**Hand-over after the visit to the university robotics group**

They teach and study walking, and want a headless two-legged robot with two arms that students can program, push and repair. Other laboratories have asked for the same. Plan on 40 a year, each built to a single laboratory's order.

What they need:

- 23 driven axes on a 48 V supply carried on board.
- It walks, turns, stands on one foot, squats until its thighs are level, and raises either arm overhead.
- Hip and knee swing at 15 rad/s or more in the walking direction, to catch a stumble.
- Each arm handles 2 kg at its end. No hands are wanted.
- Two hours' work at an average of 350 W. One person then changes the battery, and nothing outside the battery may stay live once it is out.
- Standing height at most 1.4 m, to pass under their gantry. Mass at most 45 kg, so that two people can carry it.
- It hangs from the gantry between trials by a lifting point on top that bears 1,000 N upward.
- An emergency stop that a flat palm finds from behind, and a second one by radio. Neither may shut down the computer, or they lose the log. Lying on its back must not press the stop.
- Students steady it with bare hands, so no sharp edges.

It works indoors, dry, at 15 to 28 °C, on flat laboratory floors. They accept that it needs the gantry when switched off.

On our side: we are a small machining shop. We have no press tools or casting dies, and each robot is put together by hand, so it must come apart again with hand tools.

**Design reasoning**

**What standing on a toe and on one leg asks**

1. *Mass first.* At the permitted 45 kg, standing on a toe 135 mm ahead of the ankle needs 45 × 9.81 × 0.135 = 60 N m, too much for a slim ankle. I set a budget of 34 kg. The links as laid out add up to an estimated 36.6 kg, or 359 N, and I size for that.

2. *Load cases.*
   - Ankle pitch, all weight on the toe: 359 N × 0.135 m = 48 N m.
   - Knee, squatting on both legs with level thighs: about 29 kg lies above the knees, so 142 N × 0.232 m = 33 N m each.
   - Hip roll, on one leg: 359 N × 0.098 m = 35 N m, and an estimated 40 in a slow step.
   - Shoulder, arm straight out with 2 kg: 19.6 N × 0.57 m = 11 N m, plus about 8 for the arm itself.

**Sharing out 23 axes**

3. *Six in each leg, five in each arm, one at the waist.* Six axes place a foot in any position and angle. A five-axis leg without ankle roll would stand on the edge of its sole whenever the leg leans.

4. *A geared motor at every joint, in four kinds.* Seven large drives serve waist, hip yaw, hip pitch and knee. Twelve small ones serve the arms and ankle roll. Hip roll and ankle pitch have two each of their own.

| Drive | Motor, N m | Ratio | Assumed efficiency | Joint, rated / peak |
|---|---|---|---|---|
| Large | 2.2 | 20.4 | 0.92 | 40 / 120 N m |
| Small | 0.22 | 51.8 | 0.85 | 9 / 27 N m |
| Hip roll | 0.40 | 129.6 | 0.79 | 40 / 120 N m |
| Ankle pitch | 0.22 | 104.4 | 0.79 | 18 / 50 N m |

   The large drive has two planetary stages inside its stator. Its 5.09:1 input stage alone would give 11 N m, a third of what the squat needs. At 4,000 rpm the pair still turns the joint at 20 rad/s.

5. *Pins carry the torque.* Six M5 at 7 N m clamp a large output with about 7 kN each. Their friction holds 6 × 7 kN × 0.15 × 19.5 mm = 123 N m, which leaves hardly any margin over 120. Three 6 mm pins on a 34 mm circle therefore run into the link. Each takes 2.35 kN on 6 × 4.6 mm, or 85 MPa.

**A hip that fits under the pelvis**

6. *A slim roll drive.* A large drive would put at least 51 + 51 = 102 mm between the roll and pitch axes. One 58 mm across allows 84 mm and turns inside the pelvis rim. The price is speed: 6.5 rad/s.

7. *The skirt gives way.* Silicone flaps close a notch at each end of the pelvis, so the leg can swing 45° outward. It does so only at a yaw of -15 to 10°. At any yaw the controller allows 20°.

**An ankle without rods**

8. *Two drives at the joint, axes 61 mm apart.* Two motors higher up with push rods would share the pitch load, but add ball ends with play, and gaps that pinch. A large drive would need 51 + 29 = 80 mm between the axes and about 0.5 kg more in bought parts at each foot. So one ankle drive carries the toe load alone, near its peak.

**An open frame that holds its joints from both sides**

9. *Side plates with braces.* Thighs have 6 mm plates and shanks 5 mm plates, in 7075-T6. Drives go in from the side, and cables stay within reach. A milled closed box would hide both.

10. *A second bearing at the far plate* of hip roll, hip pitch, knee, ankle, shoulder roll and elbow. The 40 N m of hip roll crosses the hip pitch joint as a couple of 40 / 0.066 m = 0.6 kN. On one plate alone, the output bearing would take all the bending.

**Battery, stop and lifting point**

11. *The battery slides out sideways*, low in the torso, after three screws and one rail. Taking it through the back would mean removing the plate that carries the stop button and its wires. It leaves a blind-mate plug, so everything behind the plug is cut off.

12. *The stop opens a contactor.* The radio receiver's relay is in series with the button, and the computer's converter is fed ahead of the contactor. Two horns, 104 mm apart and 4 mm higher than the button, let a palm in and keep the floor off.

13. *The handle is a 12 mm rod* with legs 116 mm apart. With 1,000 N at the middle and no help from its corners, it sees 29 N m / 170 mm³ = 171 MPa.

**Cables**

14. *One chain for each limb.* Power and a CAN pair run from drive to drive. The waist hangs on the right leg's chain. Leg branches have 30 A fuses and arm branches 15 A. Below the knee the cable is thinner, behind its own 10 A fuse. P-clips hold the loops that give thigh, knee, ankle and shoulder their slack.

**Making 40 a year**

- Plates, blocks and forks: milled from 7075 or 6061. Main link outlines have inside corners of 6.5 mm or more, for a stout cutter.
- Housings, lids, flanges and rings: turned, then milled. The large bearing pockets are held to 0.02 mm in depth, because the mating plate clamps the bearing.
- Braces and rails: flat, cut by laser.
- Arm tubes, guards, covers and the large black caps: printed in nylon powder, which needs no tools for hollow shapes.
- Ankle, elbow and shoulder caps, knee discs and arm ends: turned from acetal.
- Driver and distribution boards: etched and soldered to our own layout.
- Soles: pressed in a plain two-part mould. We have no press tools, but can mill this one; who presses the rubber is to be settled.
- Bought: motors, gear sets, bearings, battery, computer, contactor, switches and screws.

**Assembly and service**

1. Build each drive on the bench: output bearing, gears, stator, rotor, magnets, then the lid with its board. The hip yaw drives get their lids on the pelvis. Before a hip roll drive is built, its empty block is screwed to the finished hip drum, taped against chips, and their four dowel holes are reamed together. Drum and block stay a pair.
2. Build ankle and foot. Fit ankle and knee drives to the inner shank plate, and close with the outer plate and braces.
3. Add the hip drum and thigh plates.
4. Fit yaw drives, yokes and roll drives to the pelvis, then skirt, columns and waist.
5. Build the torso from the floor up, with the back open. Close it, and slide in the battery.
6. Hang legs and arms on last. An arm comes off again at its shoulder screws. A leg also needs its four hip dowels drawn by the threads in their ends.

**Check against the brief**

- 23 axes, 48 V: met.
- Walking and turning: to be tested on the gantry.
- One foot: to be tested. Hip roll needs 35 to 40 N m against 40 rated, so it has almost no margin, and up to 41 with 1 kg more in the shoulders. That is over the rating, so how long the winding bears it has to be worked out before release. The ankle holds 18 N m for good, which keeps the centre of pressure within 50 mm of its pitch axis. The 9 N m of ankle roll allow 25 mm sideways.
- Squat: met, 33 N m against 40 rated; how long it can be held before hot housings cut the torque is to be tested.
- Arms overhead: met, 170° forward.
- 15 rad/s at hip and knee: 20 rad/s without load; catching a stumble under load is to be tested.
- 2 kg an arm: met with the upper arm hanging: 19.6 N × 0.246 m = 4.8 N m, plus at most 8 × 0.246 / 0.57 = 3.5 for the forearm itself, against 9 rated. Whether the housings then stay under 48 °C is to be tested. At full reach missed as a lasting load: about 19 N m against 9 rated and 27 peak, so for seconds only, and slowly. Shoulder pitch and roll need the hip roll's drive, 40 N m rated; it is 16 mm longer, so board panel and computer must make room, and the shoulder's carrier, link base and guard must grow as much. Four add an estimated 1 kg, and 37.6 × 9.81 × 0.135 = 50 N m on the toe is all the ankle has at its peak: to be weighed before release.
- Two hours at 350 W: with 23 × 0.3 = 7 W more for the bleed resistors, 720 Wh / 357 W = 2.02 h. Not shown: that is under 1% to spare on a new pack, and ageing soon takes it. A pack with more in reserve, and room for it, must be found, and any weight it adds counted at ankle and hip roll, which have none to spare; then to be tested.
- Battery change: one rail and three screws, but the right arm hangs in the battery's way, and goes limp without power. A hook-and-loop strap of 1.5 m comes with the robot to tie it up first: with the upper arm level in front, it loops round the handle and the arm just above the elbow, about 0.42 m apart. Whether one person manages that is to be tested. The drivers' capacitors would stay charged without the battery, so each board has at most 1,000 µF, with a bleed resistor of 10 kΩ across it. That takes them from 54.6 V, fully charged, to 5 V in 10 s × ln(54.6 / 5) = 24 s. The main switch goes off first, so that they drain while the arm is tied up; to be tested.
- Height: met, 1,260 mm to the top of the handle.
- Mass: met at an estimated 36.6 kg, or 37.6 with the stronger shoulders, over my own budget; to be weighed.
- Lifting 1,000 N: the rod holds, with 171 MPa against the 240 or so at which 6061-T6 yields, if it is bent soft, then solution-treated, quenched and aged; deck and joints to be pulled in a test.
- Stops: the circuit meets it; palm access and a fall on the back to be tested.
- Edges: met by chamfers and tumbling. Gaps between moving links can still pinch. Rigid shields would stop knee and hip from folding, so yellow signs for crushed hands, ISO 7010 W024, mark the gaps at hip, knee, ankle, shoulder and elbow, and the instructions keep hands to handle and torso. Whether that is enough for students who push it, the group has yet to say.
- Dry indoor use: met; the open frame has no boots.
- 15 to 28 °C: to be tested, as the large motors run hot at rated torque.
- Coming apart with hand tools: met for covers, battery, arms and legs. Hip dowels in retaining compound would need heat, so theirs are holes reamed 6 H7 through cheek and block. At the tightest, 12 µm, a dowel holds by 90 MPa × 302 mm² × 0.15 = 4.1 kN, and an M4 screw of class 12.9 can draw it with 8.5 kN. At the loosest it has 8 µm of play and could wander out, so a dowel that slides in by hand gets a drop of weak thread lock, which the same screw breaks cold. Missed inside the joints: bearings and pins bedded in retaining compound need heat, and a large motor must be unsoldered from its board. For these, would our workshop and the group accept a heat gun and soldering iron?

Trade-offs that are still open:

- With 2 kg in each arm the ankle's peak reaches only 50 / (41.6 × 9.81) = 123 mm forward, short of the toe. Either the controller keeps the weight behind that line, or the ankle needs a stronger drive: a question for the group.
- There are no brakes, so the robot goes limp without power. A stop in mid-step drops it: trials need a gantry line with an absorber that catches it below 1,000 N. A squat lowers the handle by a thigh's length, 0.23 m, and by up to 0.11 m more as shanks and torso lean, so slack and stroke have to be worked out.
- Large motor windings may run an estimated 88 K over the air at rated torque, so the drivers cut back current. Each driver's own thermistor starts that at 48 °C, as metal held for a minute burns a hand from about 51 °C; how closely it follows the housing, and what torque remains, is to be tested.
- The hip yoke sees an estimated 260 MPa at peak roll torque. Thick 7075-T6 yields at about 460, but how many such peaks the yoke bears before it cracks has to be calculated.
- The leg cables' loops behind the waist stand about 30 mm further back than the horns, so a fall on the back may land on them. A guard must keep the floor off these live wires at every turn of the waist; that it clears arms and battery, and still leaves the stop button off the floor, has to be checked.

**Open points**

- The model that follows leaves out the warning signs and the arm's strap, and has neither the stronger shoulder drives nor the guard behind the waist.
- Its release waits for both, for the larger battery, for the sums on hip roll and yoke, for slack and stroke of the gantry line, for the group's answers on pinching gaps and toe load, and for our workshop's and the group's answers on heat gun and soldering iron.

design.py (build123d, millimetres) builds the pieces and their assembly, and ends with product, the parts list, where each made piece names the folder of its shop programs. Its other words: bodies: what moves as one, the first standing still; joins: how the copies of a body hold; joints: a tree, each at 0 in the pose drawn; couples: gears, screws, belts and cables; cables: drawn only; order: each copy with the way it comes from, and how far; show: about six seconds of the product at work; bends: pressed aside as the other moves; yearly: how many are made in a year; spec: the ratings, loads, sizes and flows of such a product; drives: what moves each axis; tools: tool points with their payload; balances: it walks, flies, swims or balances; tolerances: datums, sizes and fits that matter, by piece. Part 1 of 5:

FILE: design.py
"""Headless research humanoid: 23 axes, 48 V. It faces -y; +x is its left side."""

import math
from collections import defaultdict, namedtuple
from functools import cache

from build123d import *


# ---------------------------------------------------------------- skeleton
YAW_X = 79  # hip yaw axes from the middle
LEG_X = 98  # hip roll axes from the middle
ROLL_DOWN = 19  # hip roll axis under the seam of the pelvis
HIP_DROP = 84  # hip roll axis to hip pitch axis
THIGH = 232
SHANK = 243
ANKLE_DROP = 61  # ankle pitch axis to ankle roll axis
FOOT_RISE = 31  # ankle roll axis over the foot plate
TORSO_Z = 171  # lower edge of the chest plate over the seam of the pelvis
SHOULDER_X, SHOULDER_Z = 216, 255
UPPER_ARM = 324
ELBOW_AHEAD = 10  # the elbow lies ahead of both tubes, so that it folds to 120 degrees
FOREARM = 246

# The stance, in degrees from upright; 1 is the left side and -1 the right
HIP_SPREAD, HIP_BEND, KNEE_BEND = 1, 7, 11
TOE_OUT = {1: 0, -1: 5}
ARM_SWING = {1: -1, -1: 0}
ARM_SPREAD = {1: 6, -1: 4}
ELBOW_BEND = {1: 3, -1: 20}

# All ranges are the controller's, as on robots of this kind; it also keeps the limbs from each other and from the body
# The pelvis skirt couples two of them: the hip rolls out 45 degrees at a yaw of -15 to 10, and 20 degrees at any yaw
WAIST_RANGE, ANKLE_RANGE, TWIST_RANGE = (-90, 90), (-20, 45), (-90, 90)

# ---------------------------------------------------------------- fits and threads
PLAY = 0.04  # a pilot is this much under its bore
LID_PLAY = 0.1
BOND = 0.06  # a bonded part is this much under its seat
GAP = 0.5  # between links that turn on each other
LEAD_IN = 0.4
EDGE = 1  # chamfer on the plates
BURR = 0.3  # chamfer on the windows, pockets and rims that a hand meets
PITCH = {2: 0.4, 2.5: 0.45, 3: 0.5, 4: 0.7, 5: 0.8, 6: 1}
CLEAR = {2: 2.4, 2.5: 2.9, 3: 3.4, 4: 4.5, 5: 5.5, 6: 6.6}
CAP_HEAD = {2: 3.8, 2.5: 4.5, 3: 5.5, 4: 7, 5: 8.5, 6: 10}  # ISO 4762
KEY = {2: 1.5, 2.5: 2, 3: 2.5, 4: 3, 5: 4, 6: 5}
SUNK_HEAD = 2.24  # ISO 10642, times the thread
OVERRUN = 4  # waist, ankle pitch and arm twist have a hard stop so many degrees past their range
STOP_PIN, STOP_GROOVE, STOP_PROUD = 6, 2.8, 3  # a dowel, the depth of its curved groove, and how far it stands out
WAIST_PIN_LENGTH, ANKLE_PIN_LENGTH = 16, 10
FORK = 58  # length of a large module, or of a small one with its seat and gaps: the inner width of most forks

# ---------------------------------------------------------------- joint modules
# In a module's coordinates z = 0 is its mounting face, the output points to +z and the cables leave toward +x.
LARGE_D, LARGE_BORE, LARGE_LENGTH = 102, 94, 54
LARGE_FRONT = 7  # front wall
LARGE_SEAT = 5  # plate that the module is screwed to
LARGE_OUT = LARGE_SEAT + GAP
LARGE_MOUNT, LARGE_OUTPUT, LARGE_PILOT = 84, 39, 20  # two bolt circles and the output's pilot
LARGE_BEARING = (50, 66, 8)  # crossed roller bearing
LARGE_PROUD = 3  # it stands out of the housing, and pilots the module
LARGE_NIP, NIP_BAND = 0.15, 0.02  # the housing's face stands back, so that the plate's lip clamps the outer ring with some 14 kN; both seats are held to this band in depth
LARGE_GEAR_D, LARGE_GEAR_END, LARGE_GEAR_LUG = 60, 28, 8  # reducer inside the inner wall
LARGE_STATOR = (64, 85.5, 17)  # bore, outside, stack
LARGE_ROTOR = (86.5, 89.5, 92.5)  # magnets, yoke, outside
LARGE_RING = 54  # pitch circle of the ring gear
LARGE_STAGES, LARGE_FACES = ((18, 5), (13.2, 4)), (8, 4)  # from the output back: the sun's pitch circle and the number of planets, and tooth widths
LARGE_PINS = (34, 6)  # circle and size of the carrier's three drive pins; three screws lie between them
LARGE_PIN_OUT, LARGE_PIN_SEAT = 5.5, 6.05  # they run on through the flange into the link, bedded in retaining compound, and bear on it with 85 MPa at the peak
LARGE_ROTOR_BEARING = (17, 26, 7)  # double-row bearing 3803
HUB_PINS = (12, 3)  # circle and size of the sun shaft's drive pins in the rotor hub
LARGE_HUB_BACK, LARGE_BOARD = 36, 39.5
LARGE_BOARD_D, LARGE_TONGUE, LARGE_BOARD_TURN = 80, (24, 50.5), -90  # driver board; width, reach and angle of the tongue that carries its sockets
LARGE_BRIDGE = 18  # its row of transistors from the axis
LARGE_POSTS, LARGE_PAD = [(LARGE_BRIDGE, -24), (LARGE_BRIDGE, 24), (-24, 0)], (6.5, 40, 2)
LARGE_SLOT, LARGE_SOCKET_X, LARGE_SOCKET, LARGE_LANE = 25, (31, 44), (23.6, 8), 6  # the twin socket in its slot
LARGE_SOCKET_FOOT = 1.5  # it lifts the plugs over the motor's solder joints
LEAD_GROOVE, LEAD_FRAME = (49.1, 10), (46.85, 10)  # the stator's leads pass the rotor in a moulded frame: reach and radius of its groove; its inner radius and width
LEAD_PIN, LEAD_HOLE, LEAD_CIRCLE, LEAD_STEP = 1.8, 2.1, 95.8, 8.5  # they end in three copper pins of 2.5 mm2, so many degrees apart, which are soldered in the tongue's tip
LARGE_LID_SCREWS, LARGE_IDLER_MOUNT, LARGE_IDLER_PILOT = 98, 72, 44
LARGE_IDLER = (25, 37, 7)  # bearing 6805
YAW_D, YAW_LENGTH = 98, 34  # the short housing under a dome

SMALL_D, SMALL_BORE, SMALL_LENGTH = 58, 50, 49.5
SMALL_SEAT = 4
SMALL_OUT = SMALL_SEAT + GAP
SMALL_BACK = FORK - SMALL_OUT - GAP
SMALL_SPIGOT, SMALL_LIP = 42, 38.8
SMALL_MOUNT, SMALL_OUTPUT, SMALL_PILOT, SMALL_FLANGE = 51, 31, 14, 38
SMALL_BEARING = (25, 41, 8)  # crossed roller bearing
SMALL_SUNK = 2.5  # its depth behind the mounting face
SMALL_NIP = 0.1  # its outer ring stands out of the seat, so that the ring gear holds it against the lip
SMALL_WAIST, SMALL_BAND, SMALL_RIB = 54, 11, 6  # behind a band at the front the housing is thinned between three ribs
SMALL_GEAR_END = 25.5
SMALL_STATOR = (35, 50, 10)  # bore, outside and stack of a frameless motor 50 x 10
SMALL_END_TURNS = 2.7  # its coils are wound on single teeth, and stand out of the stack this far
SMALL_ROTOR = (26, 33.8)
SMALL_PINS, SMALL_KEYS = (16.6, 4), (46, 3)  # drive pins of the carrier and of the ring gear
SMALL_HUB_BACK, SMALL_BOARD = 41, 44.5
SMALL_LID_SCREWS = 54
SMALL_IDLER = (15, 24, 5)  # bearing 6802
ROLL_IDLER = (15, 28, 7)  # bearing 6902, 2.25 kN: the hip's peak pitch torque puts 1.8 kN on it
LARGE_IDLER_SEAT, SMALL_IDLER_SEAT, ROLL_IDLER_SEAT = 37.03, 24.03, 28.03  # with room for retaining compound
ROLL_GEAR, ROLL_STACK = 8, 8  # the hip roll drive has this much more gear and motor
ROLL_MORE = ROLL_GEAR + ROLL_STACK
SMALL_RING = 45  # pitch circle of the ring gear
SMALL_STAGES, SMALL_FACES = ((8.4, 3), (6.3, 3)), (5, 1.5)  # sun and planets, and tooth widths, from the output back
ROLL_STAGES, ROLL_FACES = ((20.5, 5), (11.3, 4), (6.3, 3)), (9, 4.5, 2)
ANKLE_STAGES, ANKLE_FACES = (*ROLL_STAGES[:2], (8.1, 3)), (4, 2, 1.4)  # the ankle pitch drive has the hip roll's output and slow stages, narrower, in the small housing
SMALL_CARRIER_T, ROLL_CARRIER_T = 5, 2.5  # the plate of the output's carrier; the small one has the thread of the flange's screw
STAGE_GAP = 1.4  # between the planets of two stages, with a carrier plate in it
ROLL_HEX, ROLL_PILOT, ROLL_DISC = 16, 22, (21, 4)  # the carrier's hexagon bears on the flange's broached one with 190 MPa at the peak; a disc clamps both
ROLL_HEX_PLAY = 0.1  # the carrier is this much under it across the flats, and is bedded in retaining compound, so that it has no backlash
ROLL_SOCKET_X = 44  # its twin socket has a head outside the hip block, which passes the leg's current on

ROTOR_BEARING = (10, 19, 7)  # double-row bearing 3800
SUN_HEX, SUN_SEAT = 8, 5.5  # the sun shaft's ground hexagon, h6 in the rotor hub's broached H7, and the hub's length on it
SUN_NUT, SUN_NUT_ROOM = (7, 0.75, 10, 2), 16  # thread, pitch, flats and height of the nut that clamps hub and bearing against the shaft's collar, and the room for its socket
SPINDLE = 2.6  # the carrier's encoder spindle through the sun shaft
MAGNET_H, OUTPUT_MAGNET, MAGNET_CUP = 1.5, 4, 5  # the output's magnet lies in a cup on the spindle
CUP_SEAT, CUP_FLOOR, CUP_STEM = (4.05, 1), 0.5, (1.5, 3)  # the cup's recess and floor, and its stem in the spindle's end
ROTOR_MAGNET = (20, 26)  # five pole pairs, so that it has no field on the axis; the motors have 10 and 20
BOARD_D, BOARD_T, BOARD_HOLES = 48, 1.6, 41  # driver board of the small and roll modules
BOARD_TURN = 30  # where its socket lies on it
THERMAL_PAD = (4.8, 26, 2.5)
CABLE_SLOT = 14
SMALL_BUSH, BUSH, LARGE_BUSH = 10, 14, 20  # holes that cables pass in a bush
LEG_CABLE, ARM_CABLE, FLAT_CABLE = 6, 4, 0.4  # PTFE cores: 2 x 2.5 mm2 and a pair, 2 x 0.75 mm2 and a pair; a flat cable's thickness
CLIP_W, CLIP_T, CLIP_SCREW, CLIP_SPACER = 9, 1.5, 8, (8, 5)  # nylon P-clips: the band, and the screw's distance from the cable
SOCKET_X, SOCKET_Z, SOCKET_LANE = (17, 35), (-1.9, 4.4), 3.3  # the twin socket on a driver board
PHASE_ANGLE, PHASE_STEP, PHASE_PADS = 120, 16, 21.5  # where the motor's three pins plug into the board
PHASE_PIN, PHASE_SOCKET_H, STATOR_TAB = 1.2, 2.5, (4, 3.5)  # a tab on the stator turns them to their socket

# ---------------------------------------------------------------- pelvis and waist (z = 0 is the seam)
PELVIS_R, PELVIS_TOP, PELVIS_SKIRT = 68, 31, 26
PELVIS_STEP = 1.2  # the rim's top band stands back behind a seam
PELVIS_ROOM = 64.5
NOTCH_TOP, FLAP_ANGLE, FLAP_T = -8, 45, 1  # here each end has a notch behind a soft flap, so that the leg swings out 45 degrees
PELVIS_PAD = 40  # half width of the flat pads under the columns
PAD_Y = PELVIS_R + 1.5
DECK_Z = 22.5  # the yaw modules' mounting face
DOME_R, DOME_H, DOME_WALL, DOME_SCREWS = 57, 52, 2.2, 106.6
DOME_CEILING = -48.3
DOME_STEP, DOME_RECESS = 44.5, (83, 64)  # two steps make room for the parts on the board
HOOD_WALL = 2.5
PLUG_Y, PLUG_Z, PLUG = 12.5, 9, (12, 10, 8)
COLUMN_W, COLUMN_IN, COLUMN_OUT, COLUMN_TOP = 58, 57.5, 76, 108
REAR_COLUMN_W = 32
DECK_WAY = (24, 44)  # the legs' cables pass the deck here
COLUMN_ROWS, COLUMN_PITCH, COLUMN_FLUTE = (14, 4.5, -8.5, -18), 10.5, (24, 104)
TIE_Z, TIE_W, TIE_H = 49, 30, 12
WAIST_RING_D, WAIST_RING_H = 149, 14
WAIST_DRUM_D, WAIST_DRUM_H = 145, 25
WAIST_FACE = COLUMN_TOP + WAIST_RING_H + WAIST_DRUM_H - LARGE_SEAT
WAIST_SCREWS = [(x, y) for x in (-10, 10) for y in (-65, 65)]
WAIST_STOP = (55, 45)  # radius and angle of the stop pin
TURNTABLE_D, TURNTABLE_FLOOR = 156, 6
TURNTABLE_H = TORSO_Z - WAIST_FACE - LARGE_OUT
TURNTABLE_SCREWS = [(x * u, y) for u in (-1, 1) for x, y in ((62, -37), (62, 37), (72, 0))]

# ---------------------------------------------------------------- legs
ROLL_FACE = 36  # mounting face of the roll drive behind the hip centre
ROLL_CHEEK, ROLL_IDLER_CHEEK = 6, 7
ROLL_DOWEL, ROLL_DOWEL_CIRCLE = (4, 10), 30  # three of them share the torque of hip roll or ankle pitch with the screws
ROLL_DOWEL_SEAT = 4.05  # they are tight in the link, and bedded in retaining compound in the flange
ROLL_FRONT = ROLL_FACE + SMALL_OUT - FORK - ROLL_MORE
YOKE_T, YOKE_EAR, YOKE_BACK, YOKE_EYE = 6, 21, 24, 16
YOKE_RIB, YOKE_RIB_Y, YOKE_ROOM, YOKE_COVE = 14, 12, 53, 6  # depth of the yoke's ribs, where they begin, the room between them, and the radius at their roots
YOKE_SPAN = (-18, 52)  # the ribs' outer faces at the back
YOKE_HEAD_ROOM = 12.5  # scallop in the inner rib for a screw's head
HIP_R, HIP_LIP, HIP_TAB, HIP_TAB_W = 54, 7, 70, 58
HIP_ROW = HIP_DROP - SMALL_D / 2 + 6
HIP_SCREWS, HIP_PINS = [(y, HIP_ROW) for y in (-12, 0, 12)], [(y, HIP_ROW) for y in (-23, 23)]  # two dowels in each cheek take the pitch torque, 2.6 kN each at the peak
HIP_PIN, HIP_PIN_BORE, HIP_PIN_SEAT = (6, 16), 6, 6.01  # block and cheek are reamed together, 6 H7, so that the pins need no retaining compound and are drawn cold; both sizes lie within that fit
KNEE_R, KNEE_GUARD_D = 57.5, 111
THIGH_T = 6
THIGH_IN = FORK / 2 + LARGE_OUT
THIGH_FRONT = 50
BRACE_T, BRACE_BAR, BRACE_RAIL, BRACE_WEB = 4, 12, 7, 7
THIGH_BRACE, THIGH_TIE = (55, 158), (46, 76)  # from and to, under the hip
THIGH_BACK = 50
SHANK_HALF, SHANK_BRACE, ANKLE_R = 46, (69, 177), 42
THIGH_CLIP, SHANK_CLIP = (-41, -108), (37, -98)  # screws of the cable clips
ANKLE_CLIP_Z, FUSE_Z = -120, -75  # screws of the ankle cable's clip and fuse
FUSE, FUSE_TAB, FUSE_WAY = (12, 24, 17), (9, 2.5), (10.5, 11)  # the fuse's holder and its tab; its leads from the screw, and over the plate
ANKLE_STOP = 36  # radius of the stop pin
ANKLE_SADDLE = SMALL_D + 0.06  # the modules slide into the ankle block's saddles, and their lids bear on them
BLACK_CAP_D, BLACK_CAP_H, CAP_RING_H, CAP_RING_SCREWS = 88, 10, 3, 99
KNEE_DISC_D, KNEE_DISC_H, KNEE_DISC_SCREWS = 106, 7.5, 86
SMALL_CAP_D, SMALL_CAP_H, SMALL_CAP_SCREWS = 70, 4, 50
SHOULDER_CAP_D, SHOULDER_CAP_SCREWS, CAP_EYE, CAP_HUB = 86, 74, 6, (15, 24, 1)
FOOT_W, FOOT_TOE, FOOT_HEEL, FOOT_R, FOOT_T, SOLE_H = 104, 135, 115, 20, 4, 28
UPRIGHT_W, UPRIGHT_FRONT, UPRIGHT_TAB, REAR_UPRIGHT_T = 88, 58, 28, 8
UPRIGHT_TOP, UPRIGHT_LEAN = 53, 7  # its tip passes under the shank plates at any pitch and roll
UPRIGHT_LOBE, UPRIGHT_EYE = 12, (-42, 6.5)  # the radius of its feet; place and size of its cross hole
UPRIGHT_SCREWS = [(x, y) for x in (-29, 29) for y in (-51, -36)]
HEEL_SCREWS = [(x, FORK / 2 + REAR_UPRIGHT_T / 2) for x in (-30, 0, 30)]
SOLE_SCREWS = [(x, y) for x in (-38, 38) for y in (-100, 10, 100)] + [(0, -120), (-16, -92), (16, -92)]

# ---------------------------------------------------------------- torso (z = 0 is the chest plate's lower edge)
CHEST_X, CHEST_H, CHEST_CORNER = 141, 315, 8
ARMPIT_Z, FLANK_Z, FLANK_X = 192, 137, 85
TORSO_Y, CHEST_T, CHEST_RIB, POCKET = 57, 4, 10, 1.5
INNER_Y = TORSO_Y - CHEST_T
DECK_H, FLOOR_H = 18, 12
TOP_SCREWS, TOP_SCREW_Z, SIDE_SCREW = (-121, -65, -36, 36, 65, 121), 302, (120, 197)
FLOOR_SCREWS, FLOOR_SCREW_Z = [21.5 * k for k in range(-3, 4)], 6
RAIL_SCREWS, RAIL_Z, RAIL_W, RAIL_T = [18 + 13.5 * k for k in range(7)], (9, 111), 20, 3
REAR_RAIL_W = 14
PANEL_POSTS = [(0, 262), (-36, 208), (36, 208), (-48, 183), (48, 183)]
WING_HOLE = (76, 167)  # in the tip of each wing pocket
POST_H, PANEL_T, PANEL_X, PANEL_TOP, PANEL_FOOT = 30, 2, 76, 285, 40
PANEL_Y = POST_H - INNER_Y
BATTERY_L, BATTERY_H = 198, 104  # 13S3P pack of 21700 cells
BATTERY_Y = (RAIL_W - TORSO_Y + 1, TORSO_Y - REAR_RAIL_W - 1)  # it slides out to the right between the rails, once the rear one is off
BATTERY_BACK = (2 * FLANK_X - 1, TORSO_Y - CHEST_RIB - 0.5)  # its back stands out between the two rear rails, which hold it
BATTERY_PLUG_AT, BATTERY_PLUG, BATTERY_NOSE = (-76, 5), (16, 22, 10), (11, 18, 7)  # it slides onto this plug, so that all is dead once it is drawn
RUNNER_Y, RUNNER_W, DECK_CHANNEL, DECK_FLOOR = 28, 5, 84, 4  # it slides on two runners over the screw heads
PAD_T, PAD_GAP = 5, 4.5  # the foam over the battery: as cut, and as squeezed
SHELF_Z = FLOOR_H + BATTERY_H + PAD_GAP
HANDLE_D, HANDLE_SPAN, HANDLE_H, HANDLE_R, HANDLE_Y = 12, 116, 68, 20, 42
HANDLE_THREAD = (6, 15)
HANDLE_FOOT, CROSS_BAR_D, CROSS_BAR_Z = (19, 40), 8, 31
BOSS_AT, BOSS, BOSS_SEAT = (122, -28), (26, 12), 5
NECK_W, NECK_DOWN, NECK_UP, NECK_T, NECK_SCREW_Y = 28, 28, 22, 6, -36
PDB, PDB_Z, PDB_HOLES = (132, 72), 164, (124, 64)  # distribution board
TERMINALS = {"left leg": (14, 26), "right leg": (-14, 26), "left arm": (52, -8), "right arm": (-52, -8), "battery plus": (-50, 24), "battery minus": (50, 24), "contact in": (-50, 10), "contact out": (-32, 10),
             "coil": (-44, -28), "switch": (-30, -28), "stop": (-16, -28), "buses": (6, -28), "converter": (30, -28), "radio": (45, -28), "charge": (56, 9)}  # its plugs; y points down
PEG_BACK, PEG_SPAN = 3.2, {"arm": 16, "leg": 21.7}  # the pegs of a Mega-Fit socket, 2 x 2 or 2 x 3, lie behind and beside its pins
COMPUTER_Z, COMPUTER_HOLES = 246, (58, 49)  # Raspberry Pi hole pattern
CONVERTER_AT, CONTACTOR_AT, IMU_AT = (29, 150), (-30, 150), (0, 232)
RADIO_AT, RADIO = (0, 196), (38, 30, 14)  # the remote stop's receiver, behind the diamond window
STOP_AT, SWITCH_AT, CHARGE_AT = (0, 260), (-62, 232), (62, 232)
STOP_GUARD, GUARD_FLOOR = 54, 2  # the yellow disc behind the stop button
GUARD_GAP, GUARD_HORN = 104, (10, 28, 33)  # a flat hand fits between its two horns, which stand 4 beyond the button
LEG_WAY, ARM_WAY, PANEL_WAY = (12, 136), (98, 212), (61, 214)  # cable ways in the back and the panel

# ---------------------------------------------------------------- arms (z = 0 is the shoulder's roll axis, or the elbow)
CARRIER_H, CARRIER_T, CARRIER_SCREWS = 52, 16, (-18, -6, 6, 18)
CHEEK_T, SHOULDER_R, ELBOW_R = 6, 44, 35
LINK_W, LINK_FOOT, LINK_BASE, LINK_T = 42, 77, 14, 9
TUBE_D, TUBE_BORE, TUBE_TOP, TUBE_SEAM, TUBE_LIP = 86, 80, 78, 245, 4
TWIST_FACE = TUBE_TOP + TUBE_LIP + SMALL_SEAT
TWIST_SCREWS, TWIST_BOSS = 69, 39
TWIST_TOOTH, TWIST_LUG, TWIST_LUG_H = 8, (21.5, 29.5, 34), 3.5  # the stop: width of its tooth; a lug's two radii and its angle
TUBE_SPIGOT, TUBE_SCREWS, TUBE_SUNK = 20, (5, 15), 0.5
TUBE_FLUTE = (170, 225)  # from and to
CHEEK_CLIP, LINK_CLIP = -53, -53  # screws of the cable clips
UPPER_END, ELBOW_BOSS, ELBOW_SCREWS = 271, 15, (-14, -3, 8)
ELBOW_WAY, FOREARM_WAY = (-10, 26), (-12, 29)  # cable ways
FOREARM_D, FOREARM_TOP, FOREARM_SEAM, FOREARM_END = 85, 48, 182, 202
ELBOW_DRUM_R, CRADLE_NECK, CRADLE_END, CRADLE_SCREW = 32.5, (44, 48), 76, 67
CRADLE_WALL = 2
STUB_D, STUB_BORE, STUB_HUB = 60, 50, 10

# ================================================================ features that many pieces share
ON, UNDER = (Align.CENTER, Align.CENTER, Align.MIN), (Align.CENTER, Align.CENTER, Align.MAX)
CUT, KEEP = Mode.SUBTRACT, Mode.INTERSECT
X, Y, Z = Vector(1, 0, 0), Vector(0, 1, 0), Vector(0, 0, 1)


def spot(origin, z=Z, x=None):
    """A place: z points out of the face."""
    return Location(Plane(origin, x_dir=x or (X if abs(Vector(z).X) < 0.9 else Y), z_dir=z))


def circle(d, count, z=0.0, start=0.0, down=False, at=Location()):
    """Places on a bolt circle."""
    return [at * Rot(0, 0, start + 360 * k / count) * spot((d / 2, 0, z), -Z if down else Z) for k in range(count)]


def face_of(corners):
    """A polygon. A third number rounds its corner, or chamfers it if negative."""
    points, runs = [Vector(c[0], c[1]) for c in corners], []
    for k, c in enumerate(corners):
        p, size = points[k], c[2] if len(c) > 2 else 0
        back, on = (points[k - 1] - p).normalized(), (points[(k + 1) % len(points)] - p).normalized()
        half = math.radians(back.get_angle(on)) / 2
        reach = size / math.tan(half) if size > 0 else -size
        crown = p + (back + on).normalized() * (size / math.sin(half) - size) if size > 0 else None
        runs.append((p + back * reach, crown, p + on * reach))
    edges = []
    for (a, crown, b), after in zip(runs, runs[1:] + runs[:1]):
        if (a - b).length > 1e-6:
            edges.append(Edge.make_line(a, b) if crown is None else Edge.make_three_point_arc(a, crown, b))
        if (b - after[0]).length > 1e-6:
            edges.append(Edge.make_line(b, after[0]))
    face = Face(Wire(edges))
    return face if face.normal_at().Z > 0 else -face


class Outline(BaseSketchObject):
    """A sketch from its corners."""

    def __init__(self, *corners, mode=Mode.ADD):
        super().__init__(face_of(corners), mode=mode)


class Turned(BasePartObject):
    """A body of revolution about z, from its corners (radius, z)."""

    def __init__(self, *corners, mode=Mode.ADD):
        super().__init__(Solid.revolve(Plane.XZ * face_of(corners), 360, Axis.Z), mode=mode)


class Block(BasePartObject):
    """A box between its limits in x, y and z."""

    def __init__(self, x, y, z, mode=Mode.ADD):
        (x0, x1), (y0, y1), (z0, z1) = sorted(x), sorted(y), sorted(z)
        super().__init__(Solid.make_box(x1 - x0, y1 - y0, z1 - z0, Plane((x0, y0, z0))), mode=mode)


def both(half):
    return -half, half


def mirrored(*corners):
    """The corners of a right half, and then those of the left."""
    return [*corners, *[(-c[0], *c[1:]) for c in reversed(corners) if c[0]]]


def flipped(corners):
    return [(-c[0], *c[1:]) for c in corners]


def hollow_corners(sketch, radius):
    """Rounds every inside corner of a sketch's outline."""
    face, found = sketch.sketch_local.faces()[0], []
    for v in face.outer_wire().vertices():
        if sum(face.is_inside(Vector(v) + Vector(0.2, 0).rotate(Axis.Z, a)) for a in range(5, 360, 15)) > 13:
            found.append(v)
    fillet(found, radius)


def cutter_radius(radius):
    """Rounds the corners of the pocket that is being sketched."""
    offset(amount=-radius)
    offset(amount=radius, kind=Kind.ARC)


def break_edge(part, way, size=EDGE):
    """Chamfers the outline of the face that lies furthest that way."""
    chamfer([e for f in part.faces().filter_by(Axis((0, 0, 0), way)).group_by(Axis((0, 0, 0), way))[-1] for e in f.outer_wire().edges()], size)


def break_mouths(part, *planes):
    """Chamfers the windows and pockets that open in these planes."""
    for plane in planes:
        faces = [f for f in part.faces().filter_by(plane) if plane.contains(f.center())]
        mouths = [wire for f in faces for wire in f.inner_wires() if len(wire.edges()) > 1 and not part.solid().is_inside(wire @ 0 + f.normal_at() * BURR)]
        chamfer([e for wire in mouths for e in wire.edges()], BURR)


def drill(places, d, depth):
    with Locations(*places):
        Cylinder(d / 2, depth, align=UNDER, mode=CUT)


def ream(places, d, depth):
    """A fitting hole with its lead-in."""
    with Locations(*places):
        Turned((0, 0), (d / 2 + LEAD_IN, 0), (d / 2, -LEAD_IN), (d / 2, -depth), (0, -depth), mode=CUT)


def through_seat(middle, d, t):
    """A fitting bore with a lead-in at both ends."""
    ream([middle * Pos(0, 0, t / 2), middle * spot((0, 0, -t / 2), -Z)], d, t)


def tap(places, d, depth):
    """A blind thread, with the drill's run-out under it."""
    core, end = (d - PITCH[d]) / 2, depth + 1.6 * PITCH[d]
    with Locations(*places):
        Turned((0, 0), (d / 2, 0), (d / 2, -depth), (core, -depth), (core, -end), (0, -end - core * math.tan(math.radians(20))), mode=CUT)


def tap_through(places, d, depth):
    drill(places, d, depth)


def insert_hole(places, d, depth):
    drill(places, d + 1, 4)
    drill(places, d + 0.6, depth)


def countersink(places, d, depth):
    head, shank = SUNK_HEAD * d / 2, CLEAR[d] / 2
    with Locations(*places):
        Turned((0, 0), (head, 0), (shank, shank - head), (shank, -depth), (0, -depth), mode=CUT)


def counterbore(places, d, above, depth):
    """The places are where the heads bear."""
    head, shank = CAP_HEAD[d] / 2 + 0.5, CLEAR[d] / 2
    with Locations(*places):
        Turned((0, above), (head, above), (head, 0), (shank, 0), (shank, -depth), (0, -depth), mode=CUT)


def spoked(face, inner, outer, count, wide, start, t):
    """Windows between spokes lighten a disc that lies under a cap or a plate."""
    with BuildSketch(Plane(face)) as windows:
        Circle(outer)
        Circle(inner, mode=CUT)
        with PolarLocations(outer / 2 + 1, count, start):
            Rectangle(outer, wide, mode=CUT)
        fillet(windows.vertices().filter_by(lambda v: abs(v.Y) > 0.01), 6.2)
    extrude(windows.sketch, amount=-t, mode=CUT)


def stop_groove(face, radius, middle, limits):
    half = (limits[1] - limits[0]) / 2 + OVERRUN
    with BuildSketch(Plane(face)) as groove:
        SlotArc(Edge.make_circle(radius, start_angle=middle - half, end_angle=middle + half), STOP_PIN + 0.6)
    extrude(groove.sketch, amount=-STOP_GROOVE, mode=CUT)


def large_mount_screws(at):
    return circle(LARGE_MOUNT, 8, LARGE_SEAT, 22.5, at=at)


def large_seat(at):
    """The seat of a large module: its lip clamps the output bearing's outer ring."""
    with Locations(at):
        bore = LARGE_BEARING[1] / 2
        Turned((0, 0), (bore + LEAD_IN, 0), (bore, LEAD_IN), (bore, LARGE_PROUD), (bore - 3, LARGE_PROUD), (bore - 3, LARGE_SEAT), (0, LARGE_SEAT), mode=CUT)
    countersink(large_mount_screws(at), 4, LARGE_SEAT)


def large_idler_screws(at):
    return circle(LARGE_IDLER_MOUNT, 4, -FORK - LARGE_SEAT, 45, down=True, at=at)


def large_idler_seat(at, rim):
    ream([at * Pos(0, 0, -FORK)], LARGE_IDLER_PILOT, LARGE_SEAT)
    countersink(large_idler_screws(at), 4, LARGE_SEAT)
    spoked(at * Pos(0, 0, -FORK), LARGE_IDLER_PILOT / 2 + 5, rim - 8, 4, 14, 45, LARGE_SEAT)


def large_output_screws(at, t):
    """Class 10.9, tightened to 7 N m."""
    return circle(LARGE_OUTPUT, 6, LARGE_OUT + t, 30, at=at)


def large_drive_pins(at, z=LARGE_OUT, down=True):
    return circle(LARGE_PINS[0], 3, z, down=down, at=at)


def large_output_seat(at, t, sunk=False):
    ream([at * spot((0, 0, LARGE_OUT), -Z)], LARGE_PILOT, t)
    ream(large_drive_pins(at), LARGE_PIN_SEAT, t)
    if sunk:
        countersink(large_output_screws(at, t), 5, t)
    else:
        drill(large_output_screws(at, t), CLEAR[5], t)


def small_mount_screws(at):
    return circle(SMALL_MOUNT, 6, SMALL_SEAT, 30, at=at)


def small_seat(at):
    ream([at * spot((0, 0, 0), -Z)], SMALL_SPIGOT, SMALL_SEAT)
    countersink(small_mount_screws(at), 3, SMALL_SEAT)


def small_output_screws(at, t):
    return circle(SMALL_OUTPUT, 6, SMALL_OUT + t, 30, at=at)


def small_output_seat(at, t, sunk=0, pilot=SMALL_PILOT):
    """With sunk, the heads lie that deep in counterbores."""
    ream([at * spot((0, 0, SMALL_OUT), -Z)], pilot, t)
    if sunk:
        counterbore(small_output_screws(at, t - sunk), 4, sunk, t - sunk)
    else:
        drill(small_output_screws(at, t), CLEAR[4], t)


def board_screws(z, at=Location()):
    return circle(BOARD_HOLES, 3, z, 60, at=at)


def under_bridge(z):
    """Behind the row of transistors of a driver board whose front lies at z."""
    return Rot(0, 0, PHASE_ANGLE) * Pos(BOARD_HOLES / 4, 0, z - BOARD_T - THERMAL_PAD[2])


def board_posts(z, foot):
    """Three tapped posts that carry a driver board whose front lies at z, and between two of them a rib that takes its heat."""
    with Locations(under_bridge(z)):
        Box(THERMAL_PAD[0], BOARD_HOLES * math.sin(math.radians(60)), under_bridge(z).position.Z - foot, align=UNDER)
    with Locations(*board_screws(z - BOARD_T)):
        Cylinder(2.5, z - BOARD_T - foot, align=UNDER)
    tap(board_screws(z - BOARD_T), 2, 4)


def large_board_screws(z, at=Location()):
    return [at * Pos(x, y, z) for x, y in LARGE_POSTS]


def large_post_feet():
    """The plan of the rib behind a large board's transistors, which carries two of its posts, and of the third post's foot."""
    with BuildSketch() as feet:
        with Locations((LARGE_BRIDGE, 0)):
            SlotCenterToCenter(2 * LARGE_POSTS[1][1], 7, rotation=90)
        with Locations(LARGE_POSTS[2]):
            Circle(3.5)
    return feet.sketch


def large_board_posts(foot, at=Location()):
    back = -LARGE_BOARD - BOARD_T
    extrude(at * Pos(0, 0, foot) * large_post_feet(), amount=back - LARGE_PAD[2] - foot, dir=Z)
    with Locations(*large_board_screws(back, at)):
        Cylinder(2.5, LARGE_PAD[2], align=UNDER)
    tap(large_board_screws(back, at), 2, 4)


def lid_notches(d, back, t):
    """Three notches for the heads of a lid's screws."""
    seats = circle(d, 3, 2 - back, 60, down=True)
    with BuildSketch(*[Plane(s) for s in seats]) as notch:
        SlotCenterPoint((3, 0), (0, 0), 4.6)
    extrude(notch.sketch, amount=2, mode=CUT)
    drill(seats, CLEAR[2], t - 2)


# ================================================================ screws and bearings
@cache
def make_screw(kind, d, length):
    tip = [(d / 2, -length + 0.12 * d), (0.38 * d, -length), (0, -length)]
    with BuildPart() as screw:
        if kind == "cap":  # ISO 4762
            top = d
            Turned((0, d), (CAP_HEAD[d] / 2, d, -0.1 * d), (CAP_HEAD[d] / 2, 0), (d / 2, 0), *tip)
        elif kind == "button":  # ISO 7380
            top = 0.55 * d
            Turned((0, top), (0.39 * d, top), (0.86 * d, 0.22 * d), (0.95 * d, 0.08 * d), (0.95 * d, 0), (d / 2, 0), *tip)
        else:  # ISO 10642
            top = 0
            Turned((0, 0), (SUNK_HEAD * d / 2, 0), (d / 2, (1 - SUNK_HEAD) * d / 2), *tip)
        with BuildSketch(Plane.XY.offset(top)):
            RegularPolygon((KEY[d] if kind == "cap" else 0.62 * d) / 2, 6, major_radius=False)
        extrude(amount=-(0.55 if kind == "cap" else 0.35) * d, mode=CUT)
    return screw.part


def race(size, outer):
    """One ring of a bearing."""
    bore, outside, width = size[0] / 2, size[1] / 2, size[2]
    mid, ridge = (bore + outside) / 2, (outside - bore) / 5
    with BuildPart() as ring:
        if outer:
            Turned((mid + 0.25, 0), (outside, 0, -0.3), (outside, width, -0.3), (mid + 0.25, width), (mid + 0.25, width / 2 + ridge), (mid + 0.25 + ridge, width / 2), (mid + 0.25, width / 2 - ridge))
        else:
            Turned((bore, 0, -0.3), (mid - 0.25, 0), (mid - 0.25, width / 2 - ridge - 0.25), (mid + ridge, width / 2), (mid - 0.25, width / 2 + ridge + 0.25), (mid - 0.25, width), (bore, width, -0.3))
    return ring.part


def ball_race(size, outer):
    """One ring of a catalogue ball bearing."""
    bore, outside, width = size[0] / 2, size[1] / 2, size[2]
    split = bore + 0.32 * (outside - bore)
    with BuildPart() as ring:
        if outer:
            Turned((split + 0.1, 0.3), (outside - 1.4, 0.3), (outside - 1.4, 0), (outside, 0), (outside, width), (outside - 1.4, width), (outside - 1.4, width - 0.3), (split + 0.1, width - 0.3))
        else:
            Turned((bore, 0), (split, 0), (split, width), (bore, width))
    return ring.part


def make_large_output_bearing_outer_ring():
    return race(LARGE_BEARING, True)


def make_large_output_bearing_inner_ring():
    return race(LARGE_BEARING, False)


def make_small_output_bearing_outer_ring():
    return race(SMALL_BEARING, True)


def make_small_output_bearing_inner_ring():
    return race(SMALL_BEARING, False)


def make_rotor_bearing_outer_ring():
    return race(ROTOR_BEARING, True)


def make_rotor_bearing_inner_ring():
    return race(ROTOR_BEARING, False)


def make_large_rotor_bearing_outer_ring():
    return race(LARGE_ROTOR_BEARING, True)


def make_large_rotor_bearing_inner_ring():
    return race(LARGE_ROTOR_BEARING, False)


def make_roll_idler_bearing_outer_ring():
    return ball_race(ROLL_IDLER, True)


def make_roll_idler_bearing_inner_ring():
    return ball_race(ROLL_IDLER, False)


def make_leg_idler_bearing_outer_ring():
    return ball_race(LARGE_IDLER, True)


def make_leg_idler_bearing_inner_ring():
    return ball_race(LARGE_IDLER, False)


def make_small_idler_bearing_outer_ring():
    return ball_race(SMALL_IDLER, True)


def make_small_idler_bearing_inner_ring():
    return ball_race(SMALL_IDLER, False)


# ================================================================ the large module: waist, hip yaw, hip pitch, knee
LARGE_RACE = LARGE_PROUD - LARGE_BEARING[2]  # back of the output bearing
LARGE_STACK = LARGE_STATOR[2] - LARGE_GEAR_END  # front of the stator's stack
LARGE_SHAFT = -LARGE_GEAR_END - 4  # back of the rotor bearing
LARGE_PLATE = LARGE_RACE - 4  # back of the carrier's plate
LARGE_INPUT = LARGE_PLATE - LARGE_FACES[0] - 2.7  # front of the input stage, behind the second carrier


def large_housing(outside, length):
    """Two concentric walls: the stator sits on the inner one, and the reducer inside it."""
    seat, gear, stator = LARGE_BEARING[1] / 2, LARGE_GEAR_D / 2, LARGE_STATOR[0] / 2 - BOND / 2
    with BuildPart() as housing:
        Turned((seat, -LARGE_NIP, -LEAD_IN), (outside / 2, -LARGE_NIP, -0.5), (outside / 2, -length), (LARGE_BORE / 2, -length, -LEAD_IN), (LARGE_BORE / 2, -LARGE_FRONT), (stator + 2, -LARGE_FRONT),
               (stator + 2, LARGE_STACK), (stator, LARGE_STACK), (stator, -LARGE_GEAR_END), (gear, -LARGE_GEAR_END, -LEAD_IN), (gear, LARGE_RACE), (seat, LARGE_RACE))
        tap_through(circle(LARGE_MOUNT, 8, 0, 22.5), 4, LARGE_FRONT)
        with Locations((0, 0, -LARGE_GEAR_END)), PolarLocations(gear + 1, 4, 45):
            Box(6, LARGE_GEAR_LUG, 3, align=ON, mode=CUT)  # notches for the ring gear's lugs
    return housing.part


def lead_groove(less=0.0):
    """The section of the groove that the stator's lead frame lies in."""
    reach, radius = LEAD_GROOVE
    with BuildSketch() as groove:
        with Locations((reach - radius, 0)):
            Circle(radius - less)
        Circle(LEAD_FRAME[0], mode=CUT)
    return groove.sketch


def make_large_housing():
    with BuildPart() as housing:
        add(large_housing(LARGE_D, LARGE_LENGTH))
        extrude(Pos(0, 0, -LARGE_FRONT) * lead_groove(), amount=LARGE_LENGTH, dir=-Z, mode=CUT)
        Block((LARGE_BORE / 2 - 3, LARGE_D), both(LARGE_SLOT / 2), (-LARGE_LENGTH, -LARGE_HUB_BACK), mode=CUT)
        tap(circle(LARGE_LID_SCREWS, 3, -LARGE_LENGTH, 60, down=True), 2, 5)
    return housing.part

def make_yaw_housing():
    """Its wall is closed in front, where the service cables pass; the lead frame lies in a slot behind."""
    with BuildPart() as housing:
        add(large_housing(YAW_D, YAW_LENGTH))
        Block((3 - LARGE_BORE / 2, -YAW_D), both(LEAD_FRAME[1] / 2 + 0.15), (-YAW_LENGTH, -LARGE_FRONT), mode=CUT)
    return housing.part


def large_carrier_screws(z=LARGE_OUT - 4.1):
    return circle(LARGE_PINS[0], 3, z, 60)


def make_large_output_flange():
    hub, top = LARGE_BEARING[0] / 2, LARGE_OUT + 2
    with BuildPart() as flange:
        Turned((0, top), (LARGE_PILOT / 2 - PLAY / 2, top, -LEAD_IN), (LARGE_PILOT / 2 - PLAY / 2, LARGE_OUT), (hub + 3, LARGE_OUT, -LEAD_IN), (hub + 3, LARGE_PROUD), (hub, LARGE_PROUD), (hub, LARGE_RACE + 0.2, -LEAD_IN), (0, LARGE_RACE + 0.2))
        counterbore([Pos(0, 0, 2)], 5, top - 2, 8)
        tap_through(large_output_screws(Location(), 0), 5, 11)
        drill(large_drive_pins(Location(), down=False), LARGE_PINS[1], 11)
        counterbore(large_carrier_screws(), 4, 4.1, 8)
    return flange.part


def magnet_spigot(back, bore):
    """The corners of a rotor hub's back, where the encoder's ring sits."""
    seat = ROTOR_MAGNET[0] / 2 - BOND / 2
    return (seat, back), (seat, back - 1.2, -0.3), (bore / 2, back - 1.2)


def hub_screws(z=0.9 - LARGE_HUB_BACK):
    return circle(HUB_PINS[0], 3, z, 60, down=True)


def make_large_rotor_hub():
    """The sun shaft pilots it and is driven by it through three pins; three screws draw it against the bearing's inner ring."""
    yoke, rim, journal, bore = LARGE_ROTOR[1] / 2 - BOND / 2, LARGE_ROTOR[2] / 2, LARGE_ROTOR_BEARING[0] / 2, MAGNET_CUP + 0.5
    with BuildPart() as hub:
        Turned((bore / 2, LARGE_SHAFT - 1), (journal, LARGE_SHAFT - 1), (journal, LARGE_SHAFT, -0.3), (journal + 1.7, LARGE_SHAFT), (journal + 1.7, LARGE_SHAFT - 0.5), (yoke, LARGE_SHAFT - 0.5, -LEAD_IN), (yoke, 1 - LARGE_HUB_BACK),
               (rim, 1 - LARGE_HUB_BACK), (rim, -LARGE_HUB_BACK, -LEAD_IN), *magnet_spigot(-LARGE_HUB_BACK, bore))
        drill(circle(54, 6, LARGE_SHAFT), 22, 6)
        drill(circle(HUB_PINS[0], 3, LARGE_SHAFT), HUB_PINS[1], 6)
        counterbore(hub_screws(), 2, 3, 3)
    return hub.part


def make_large_lid():
    """It closes the housing, carries the driver board, and has the journal of the joint's idler bearing."""
    pilot, journal, floor = LARGE_BORE / 2 - LID_PLAY / 2, LARGE_IDLER[0] / 2, 2 - FORK
    boss, end = -FORK - LARGE_SEAT + 0.5, -FORK - LARGE_OUT - LARGE_IDLER[2]
    with BuildPart() as lid:
        Turned((0, 2 - LARGE_LENGTH), (pilot, 2 - LARGE_LENGTH, -LEAD_IN), (pilot, -LARGE_LENGTH), (LARGE_D / 2, -LARGE_LENGTH), (LARGE_D / 2, -FORK, -0.5), (LARGE_IDLER_PILOT / 2 - PLAY / 2, -FORK),
               (LARGE_IDLER_PILOT / 2 - PLAY / 2, boss, -LEAD_IN), (journal + 1.8, boss), (journal + 1.8, -FORK - LARGE_OUT), (journal, -FORK - LARGE_OUT), (journal, end, -LEAD_IN), (9, end), (9, floor - 2), (0, floor - 2))
        with BuildSketch(Plane.XY.offset(floor)):
            Circle(pilot - 2.5)
            with PolarLocations(LARGE_IDLER_MOUNT / 2 + 8, 4, 45):
                SlotCenterToCenter(16, 9, mode=CUT)
            add(large_post_feet(), mode=CUT)
            cutter_radius(4.2)
        extrude(amount=5, mode=CUT)
        large_board_posts(2 - LARGE_LENGTH)
        tap_through(circle(LARGE_IDLER_MOUNT, 4, -FORK, 45, down=True), 4, 6)
        lid_notches(LARGE_LID_SCREWS, FORK, FORK - LARGE_LENGTH)
    return lid.part


def make_large_ring_gear():
    outside, seat, shoulder = LARGE_GEAR_D / 2 - BOND / 2, LARGE_ROTOR_BEARING[1] / 2 + 0.015, LARGE_SHAFT + LARGE_ROTOR_BEARING[2]
    with BuildPart() as ring:
        Turned((outside, LARGE_RACE - 1, -0.5), (outside, -LARGE_GEAR_END), (LARGE_RING / 2, -LARGE_GEAR_END), (LARGE_RING / 2, shoulder - 1), (seat + 2.5, shoulder - 1), (seat + 2.5, LARGE_SHAFT), (seat, LARGE_SHAFT), (seat, shoulder),
               (seat - 1.5, shoulder), (seat - 1.5, shoulder + 1), (LARGE_RING / 2, shoulder + 1), (LARGE_RING / 2, LARGE_RACE - 1))
        with Locations((0, 0, -LARGE_GEAR_END)), PolarLocations(LARGE_GEAR_D / 2, 4, 45):
            Box(3, LARGE_GEAR_LUG - 0.1, 3, align=ON)
    return ring.part


def planets(ring, sun, count, plate, wide):
    """One stage of planets on their pins, behind the plate that carries them."""
    r = (ring - sun) / 4 - 0.2
    with Locations(*circle((ring + sun) / 2, count, plate, 24)):
        Turned((0, 0), (2.5, 0), (2.5, -0.3), (r, -0.3), (r, -0.3 - wide), (0, -0.3 - wide))


def inner_sun(ring, sun, front, wide, t):
    """The sun of a stage, on the carrier plate of the stage before it."""
    plate = front - wide - 0.3
    Turned((0, front), (sun / 2, front), (sun / 2, plate), (ring / 2 - 3, plate), (ring / 2 - 3, plate - t), (0, plate - t))


def encoder_spindle(root, back):
    """It reaches from the carrier through the sun shaft, and its end takes the stem of the magnet's cup."""
    end = back + CUP_FLOOR
    Turned((0, root), (SPINDLE / 2, root), (SPINDLE / 2, end), (0, end))
    drill([spot((0, 0, end), -Z)], CUP_STEM[0], CUP_STEM[1] + GAP)


def make_magnet_cup():
    """It centres the output's magnet on the spindle. It is not magnetic, so that the magnet's field reaches the encoder."""
    cup, seat, stem, tip = MAGNET_CUP / 2, CUP_SEAT[0] / 2, CUP_STEM[0] / 2 - BOND / 2, CUP_FLOOR + CUP_STEM[1]
    with BuildPart() as holder:
        Turned((0, tip), (stem, tip, -BURR), (stem, CUP_FLOOR), (cup, CUP_FLOOR), (cup, -CUP_SEAT[1]), (seat, -CUP_SEAT[1]), (seat, 0), (0, 0))
    return holder.part


def make_large_planet_carrier():
    with BuildPart() as carrier:
        Turned((0, LARGE_RACE), (LARGE_RING / 2 - 0.5, LARGE_RACE), (LARGE_RING / 2 - 0.5, LARGE_PLATE), (4.5, LARGE_PLATE), (4.5, LARGE_PLATE - 1), (0, LARGE_PLATE - 1))
        planets(LARGE_RING, *LARGE_STAGES[0], LARGE_PLATE, LARGE_FACES[0])
        inner_sun(LARGE_RING, LARGE_STAGES[0][0], LARGE_PLATE - 0.3, LARGE_FACES[0], 1.8)
        planets(LARGE_RING, *LARGE_STAGES[1], LARGE_INPUT + 0.3, LARGE_FACES[1])
        encoder_spindle(LARGE_INPUT + 0.3, -LARGE_HUB_BACK)
        with Locations(*large_drive_pins(Location(), LARGE_RACE, down=False)):
            long = LARGE_OUT + LARGE_PIN_OUT - LARGE_RACE
            Turned((0, 0), (LARGE_PINS[1] / 2 - 0.01, 0), (LARGE_PINS[1] / 2 - 0.01, long, -0.5), (0, long))
        drill([Pos(0, 0, LARGE_RACE)], 5, 6.5)
        drill(large_carrier_screws(LARGE_RACE), 4, LARGE_RACE - LARGE_PLATE)
    return carrier.part


def sun_shaft(front, pinion):
    """The pinion, its collar, the journal of the rotor bearing, the hexagon that takes the rotor hub, and the nut's thread."""
    bore, journal, thread = SPINDLE / 2 + 0.3, ROTOR_BEARING[0] / 2, SUN_NUT[0] / 2
    shoulder, seat = SMALL_SHAFT + ROTOR_BEARING[2], SMALL_SHAFT + 0.2
    with BuildPart() as sun:
        with BuildSketch(Plane.XY.offset(seat)):
            RegularPolygon(SUN_HEX / 2 - 0.01, 6, major_radius=False)
            Circle(bore, mode=CUT)
        extrude(amount=SUN_THREAD[0] - seat)
        break_edge(sun, -Z, 0.3)
        Turned((bore, front), (pinion / 2, front), (pinion / 2, shoulder + 1), (6.5, shoulder + 1), (6.5, shoulder), (journal, shoulder), (journal, seat, -0.2), (thread, seat), (thread, SUN_THREAD[1], -0.3), (bore, SUN_THREAD[1]))
    return sun.part


def make_large_sun_shaft():
    bore, journal, shoulder, end = SPINDLE / 2 + 0.3, LARGE_ROTOR_BEARING[0] / 2, LARGE_SHAFT + LARGE_ROTOR_BEARING[2], LARGE_SHAFT - 0.9
    pinion = LARGE_STAGES[1][0] / 2
    with BuildPart() as sun:
        Turned((bore, LARGE_INPUT), (pinion, LARGE_INPUT), (pinion, shoulder + 1), (journal + 1.7, shoulder + 1), (journal + 1.7, shoulder), (journal, shoulder),
               (journal, LARGE_SHAFT), (journal - 0.01, LARGE_SHAFT), (journal - 0.01, end, -0.2), (bore, end))
        with Locations(*circle(HUB_PINS[0], 3, end, down=True)):
            Turned((0, 0), (HUB_PINS[1] / 2 - 0.01, 0), (HUB_PINS[1] / 2 - 0.01, 4, -0.3), (0, 4))
        drill(hub_screws(end), 2, 6)
    return sun.part


def lead_pins(z, turn=0):
    return [Rot(0, 0, turn + k * LEAD_STEP) * Pos(LEAD_CIRCLE / 2, 0, z) for k in (-1, 0, 1)]


def make_large_stator():
    """Its pins are soldered and sealed once the lid is screwed down: the iron reaches them by the slot, before the twin socket's mouths."""
    bore, outside, head = LARGE_STATOR[0] / 2, LARGE_STATOR[1] / 2, -LARGE_HUB_BACK - 0.3
    with BuildPart() as stator:
        Turned((bore, LARGE_STACK), (bore + 2.6, LARGE_STACK), (bore + 2.6, LARGE_STACK + 3, -1), (outside - 1, LARGE_STACK + 3, -1), (outside - 1, LARGE_STACK), (outside, LARGE_STACK), (outside, -LARGE_GEAR_END),
               (outside - 1, -LARGE_GEAR_END), (outside - 1, -LARGE_GEAR_END - 3, -1), (bore + 2.6, -LARGE_GEAR_END - 3, -1), (bore + 2.6, -LARGE_GEAR_END), (bore, -LARGE_GEAR_END))
        with BuildSketch(Plane.XY.offset(LARGE_STACK + 3)):  # the lead frame
            add(lead_groove(0.15))
            Rectangle(LARGE_D, LEAD_FRAME[1], mode=KEEP)
        extrude(amount=-LARGE_STACK - 3.5 - LARGE_HUB_BACK)
        Block((outside - 4, LARGE_BORE / 2), both(LEAD_FRAME[1] / 2), (LARGE_STACK + 0.7, LARGE_STACK + 3))
        extrude(Pos(0, 0, head) * sector(LEAD_FRAME[0], LEAD_GROOVE[0] - 0.15, LEAD_STEP + 2.5), amount=LARGE_BOARD + head - 0.5, dir=-Z)
        with Locations(*lead_pins(0)):
            Turned((0, head), (LEAD_PIN / 2, head), (LEAD_PIN / 2, -LARGE_BOARD - BOARD_T - 1, -0.5), (0, -LARGE_BOARD - BOARD_T - 1))
    return stator.part


def make_large_magnet_ring():
    magnets, yoke, outside = (d / 2 for d in LARGE_ROTOR)
    with BuildPart() as ring:
        Turned((magnets, LARGE_STACK), (outside, LARGE_STACK), (outside, 1 - LARGE_HUB_BACK), (yoke, 1 - LARGE_HUB_BACK), (yoke, -LARGE_GEAR_END), (magnets, -LARGE_GEAR_END))
    return ring.part


def make_rotor_encoder_magnet():
    with BuildPart() as ring:
        Cylinder(ROTOR_MAGNET[1] / 2, MAGNET_H, align=ON)
        Cylinder(ROTOR_MAGNET[0] / 2, MAGNET_H, align=ON, mode=CUT)
    return ring.part


def make_output_encoder_magnet():
    with BuildPart() as disc:
        Cylinder(OUTPUT_MAGNET / 2, MAGNET_H, align=ON)
    return disc.part


def make_driver_board():
    """Its parts' side is z = BOARD_T, toward the lid; the encoders on z = 0 face the magnets."""
    with BuildPart() as board:
        Cylinder(BOARD_D / 2, BOARD_T, align=ON)
        drill(board_screws(BOARD_T, Rot(0, 0, BOARD_TURN)), 2.2, BOARD_T)
    return board.part


def make_large_driver_board():
    """It lies like the small one. Its tongue reaches into the housing's slot."""
    wide, reach = LARGE_TONGUE
    with BuildPart() as board:
        with BuildSketch() as plan:
            Rectangle(reach, wide, rotation=LARGE_BOARD_TURN, align=(Align.MIN, Align.CENTER))
            Circle(reach, mode=KEEP)
            Circle(LARGE_BOARD_D / 2)
            hollow_corners(plan, 2)
        extrude(amount=BOARD_T)
        drill(large_board_screws(BOARD_T, Rot(0, 0, LARGE_BOARD_TURN)), 2.2, BOARD_T)
        drill(lead_pins(BOARD_T, LARGE_BOARD_TURN), LEAD_HOLE, BOARD_T)
    return board.part


def make_large_thermal_pad():
    with BuildPart() as pad:
        Box(*LARGE_PAD, align=ON)
    return pad.part


def make_large_module_socket():
    """On the lid's side of the tongue, with two mouths toward +x."""
    with BuildPart() as socket:
        Block(LARGE_SOCKET_X, both(LARGE_SOCKET[0] / 2), (BOARD_T, BOARD_T + LARGE_SOCKET_FOOT + LARGE_SOCKET[1]))
        chamfer(socket.edges().filter_by(Axis.X).group_by(Axis.Z)[-1], 1.5)  # its key
    return socket.part


def phase_pins(z, way=1):
    """The places of a small motor's pins; seen from the board (way -1) they lie the other way round."""
    return [Rot(0, 0, way * PHASE_ANGLE + k * PHASE_STEP) * Pos(PHASE_PADS, 0, z) for k in (-1, 0, 1)]


def make_motor_socket():
    """On the motor's side of a small board: it slides onto the stator's pins as the lid closes."""
    with BuildPart() as socket:
        extrude(Rot(0, 0, -PHASE_ANGLE) * sector(PHASE_PADS - 1.8, PHASE_PADS + 1.8, PHASE_STEP + 5), amount=PHASE_SOCKET_H, dir=-Z)
        ream([pin * spot((0, 0, 0), -Z) for pin in phase_pins(-PHASE_SOCKET_H, -1)], PHASE_PIN + 0.1, PHASE_SOCKET_H)
    return socket.part


def make_thermal_pad():
    with BuildPart() as pad:
        Box(*THERMAL_PAD, align=ON)
    return pad.part


def make_module_socket():
    """On the board's rim, toward +x. One mouth takes the cable that comes, the other the cable that goes on."""
    with BuildPart() as socket:
        Block((SOCKET_X[0], BOARD_D / 2 + 0.1), both(CABLE_SLOT / 2 - 0.2), (BOARD_T, SOCKET_Z[1]))
        Block((BOARD_D / 2 + 0.1, SOCKET_X[1]), both(CABLE_SLOT / 2 - 0.2), SOCKET_Z)
        chamfer(socket.edges().filter_by(Axis.X).group_by(Axis.Z)[0], 1)  # its key
    return socket.part


def make_roll_module_socket():
    middle = sum(SOCKET_Z) / 2
    with BuildPart() as socket:
        Block((SMALL_D / 2 + 0.5, ROLL_SOCKET_X), both(LARGE_SOCKET[0] / 2), (middle - LARGE_SOCKET[1] / 2, middle + LARGE_SOCKET[1] / 2))
        chamfer(socket.edges().filter_by(Axis.X).group_by(Axis.Z)[-1], 1.5)  # its key
        add(make_module_socket())
    return socket.part


def make_m3_insert():
    with BuildPart() as bush:
        Turned((1.5, 0), (2, 0), (2, -4), (1.5, -4))
    return bush.part


def dowel(d, length):
    """ISO 2338."""
    with BuildPart() as pin:
        Turned((0, 0), (d / 2, 0, -d / 10), (d / 2, length, -d / 10), (0, length))
    return pin.part


def make_waist_stop_pin():
    return dowel(STOP_PIN, WAIST_PIN_LENGTH)


def make_ankle_stop_pin():
    return dowel(STOP_PIN, ANKLE_PIN_LENGTH)


def make_hip_dowel():
    return dowel(*ROLL_DOWEL)


def make_hip_cheek_dowel():
    """ISO 8735: a screw in its thread draws it."""
    with BuildPart() as pin:
        add(dowel(*HIP_PIN))
        drill([Pos(0, 0, HIP_PIN[1])], 3.3, 10)
    return pin.part
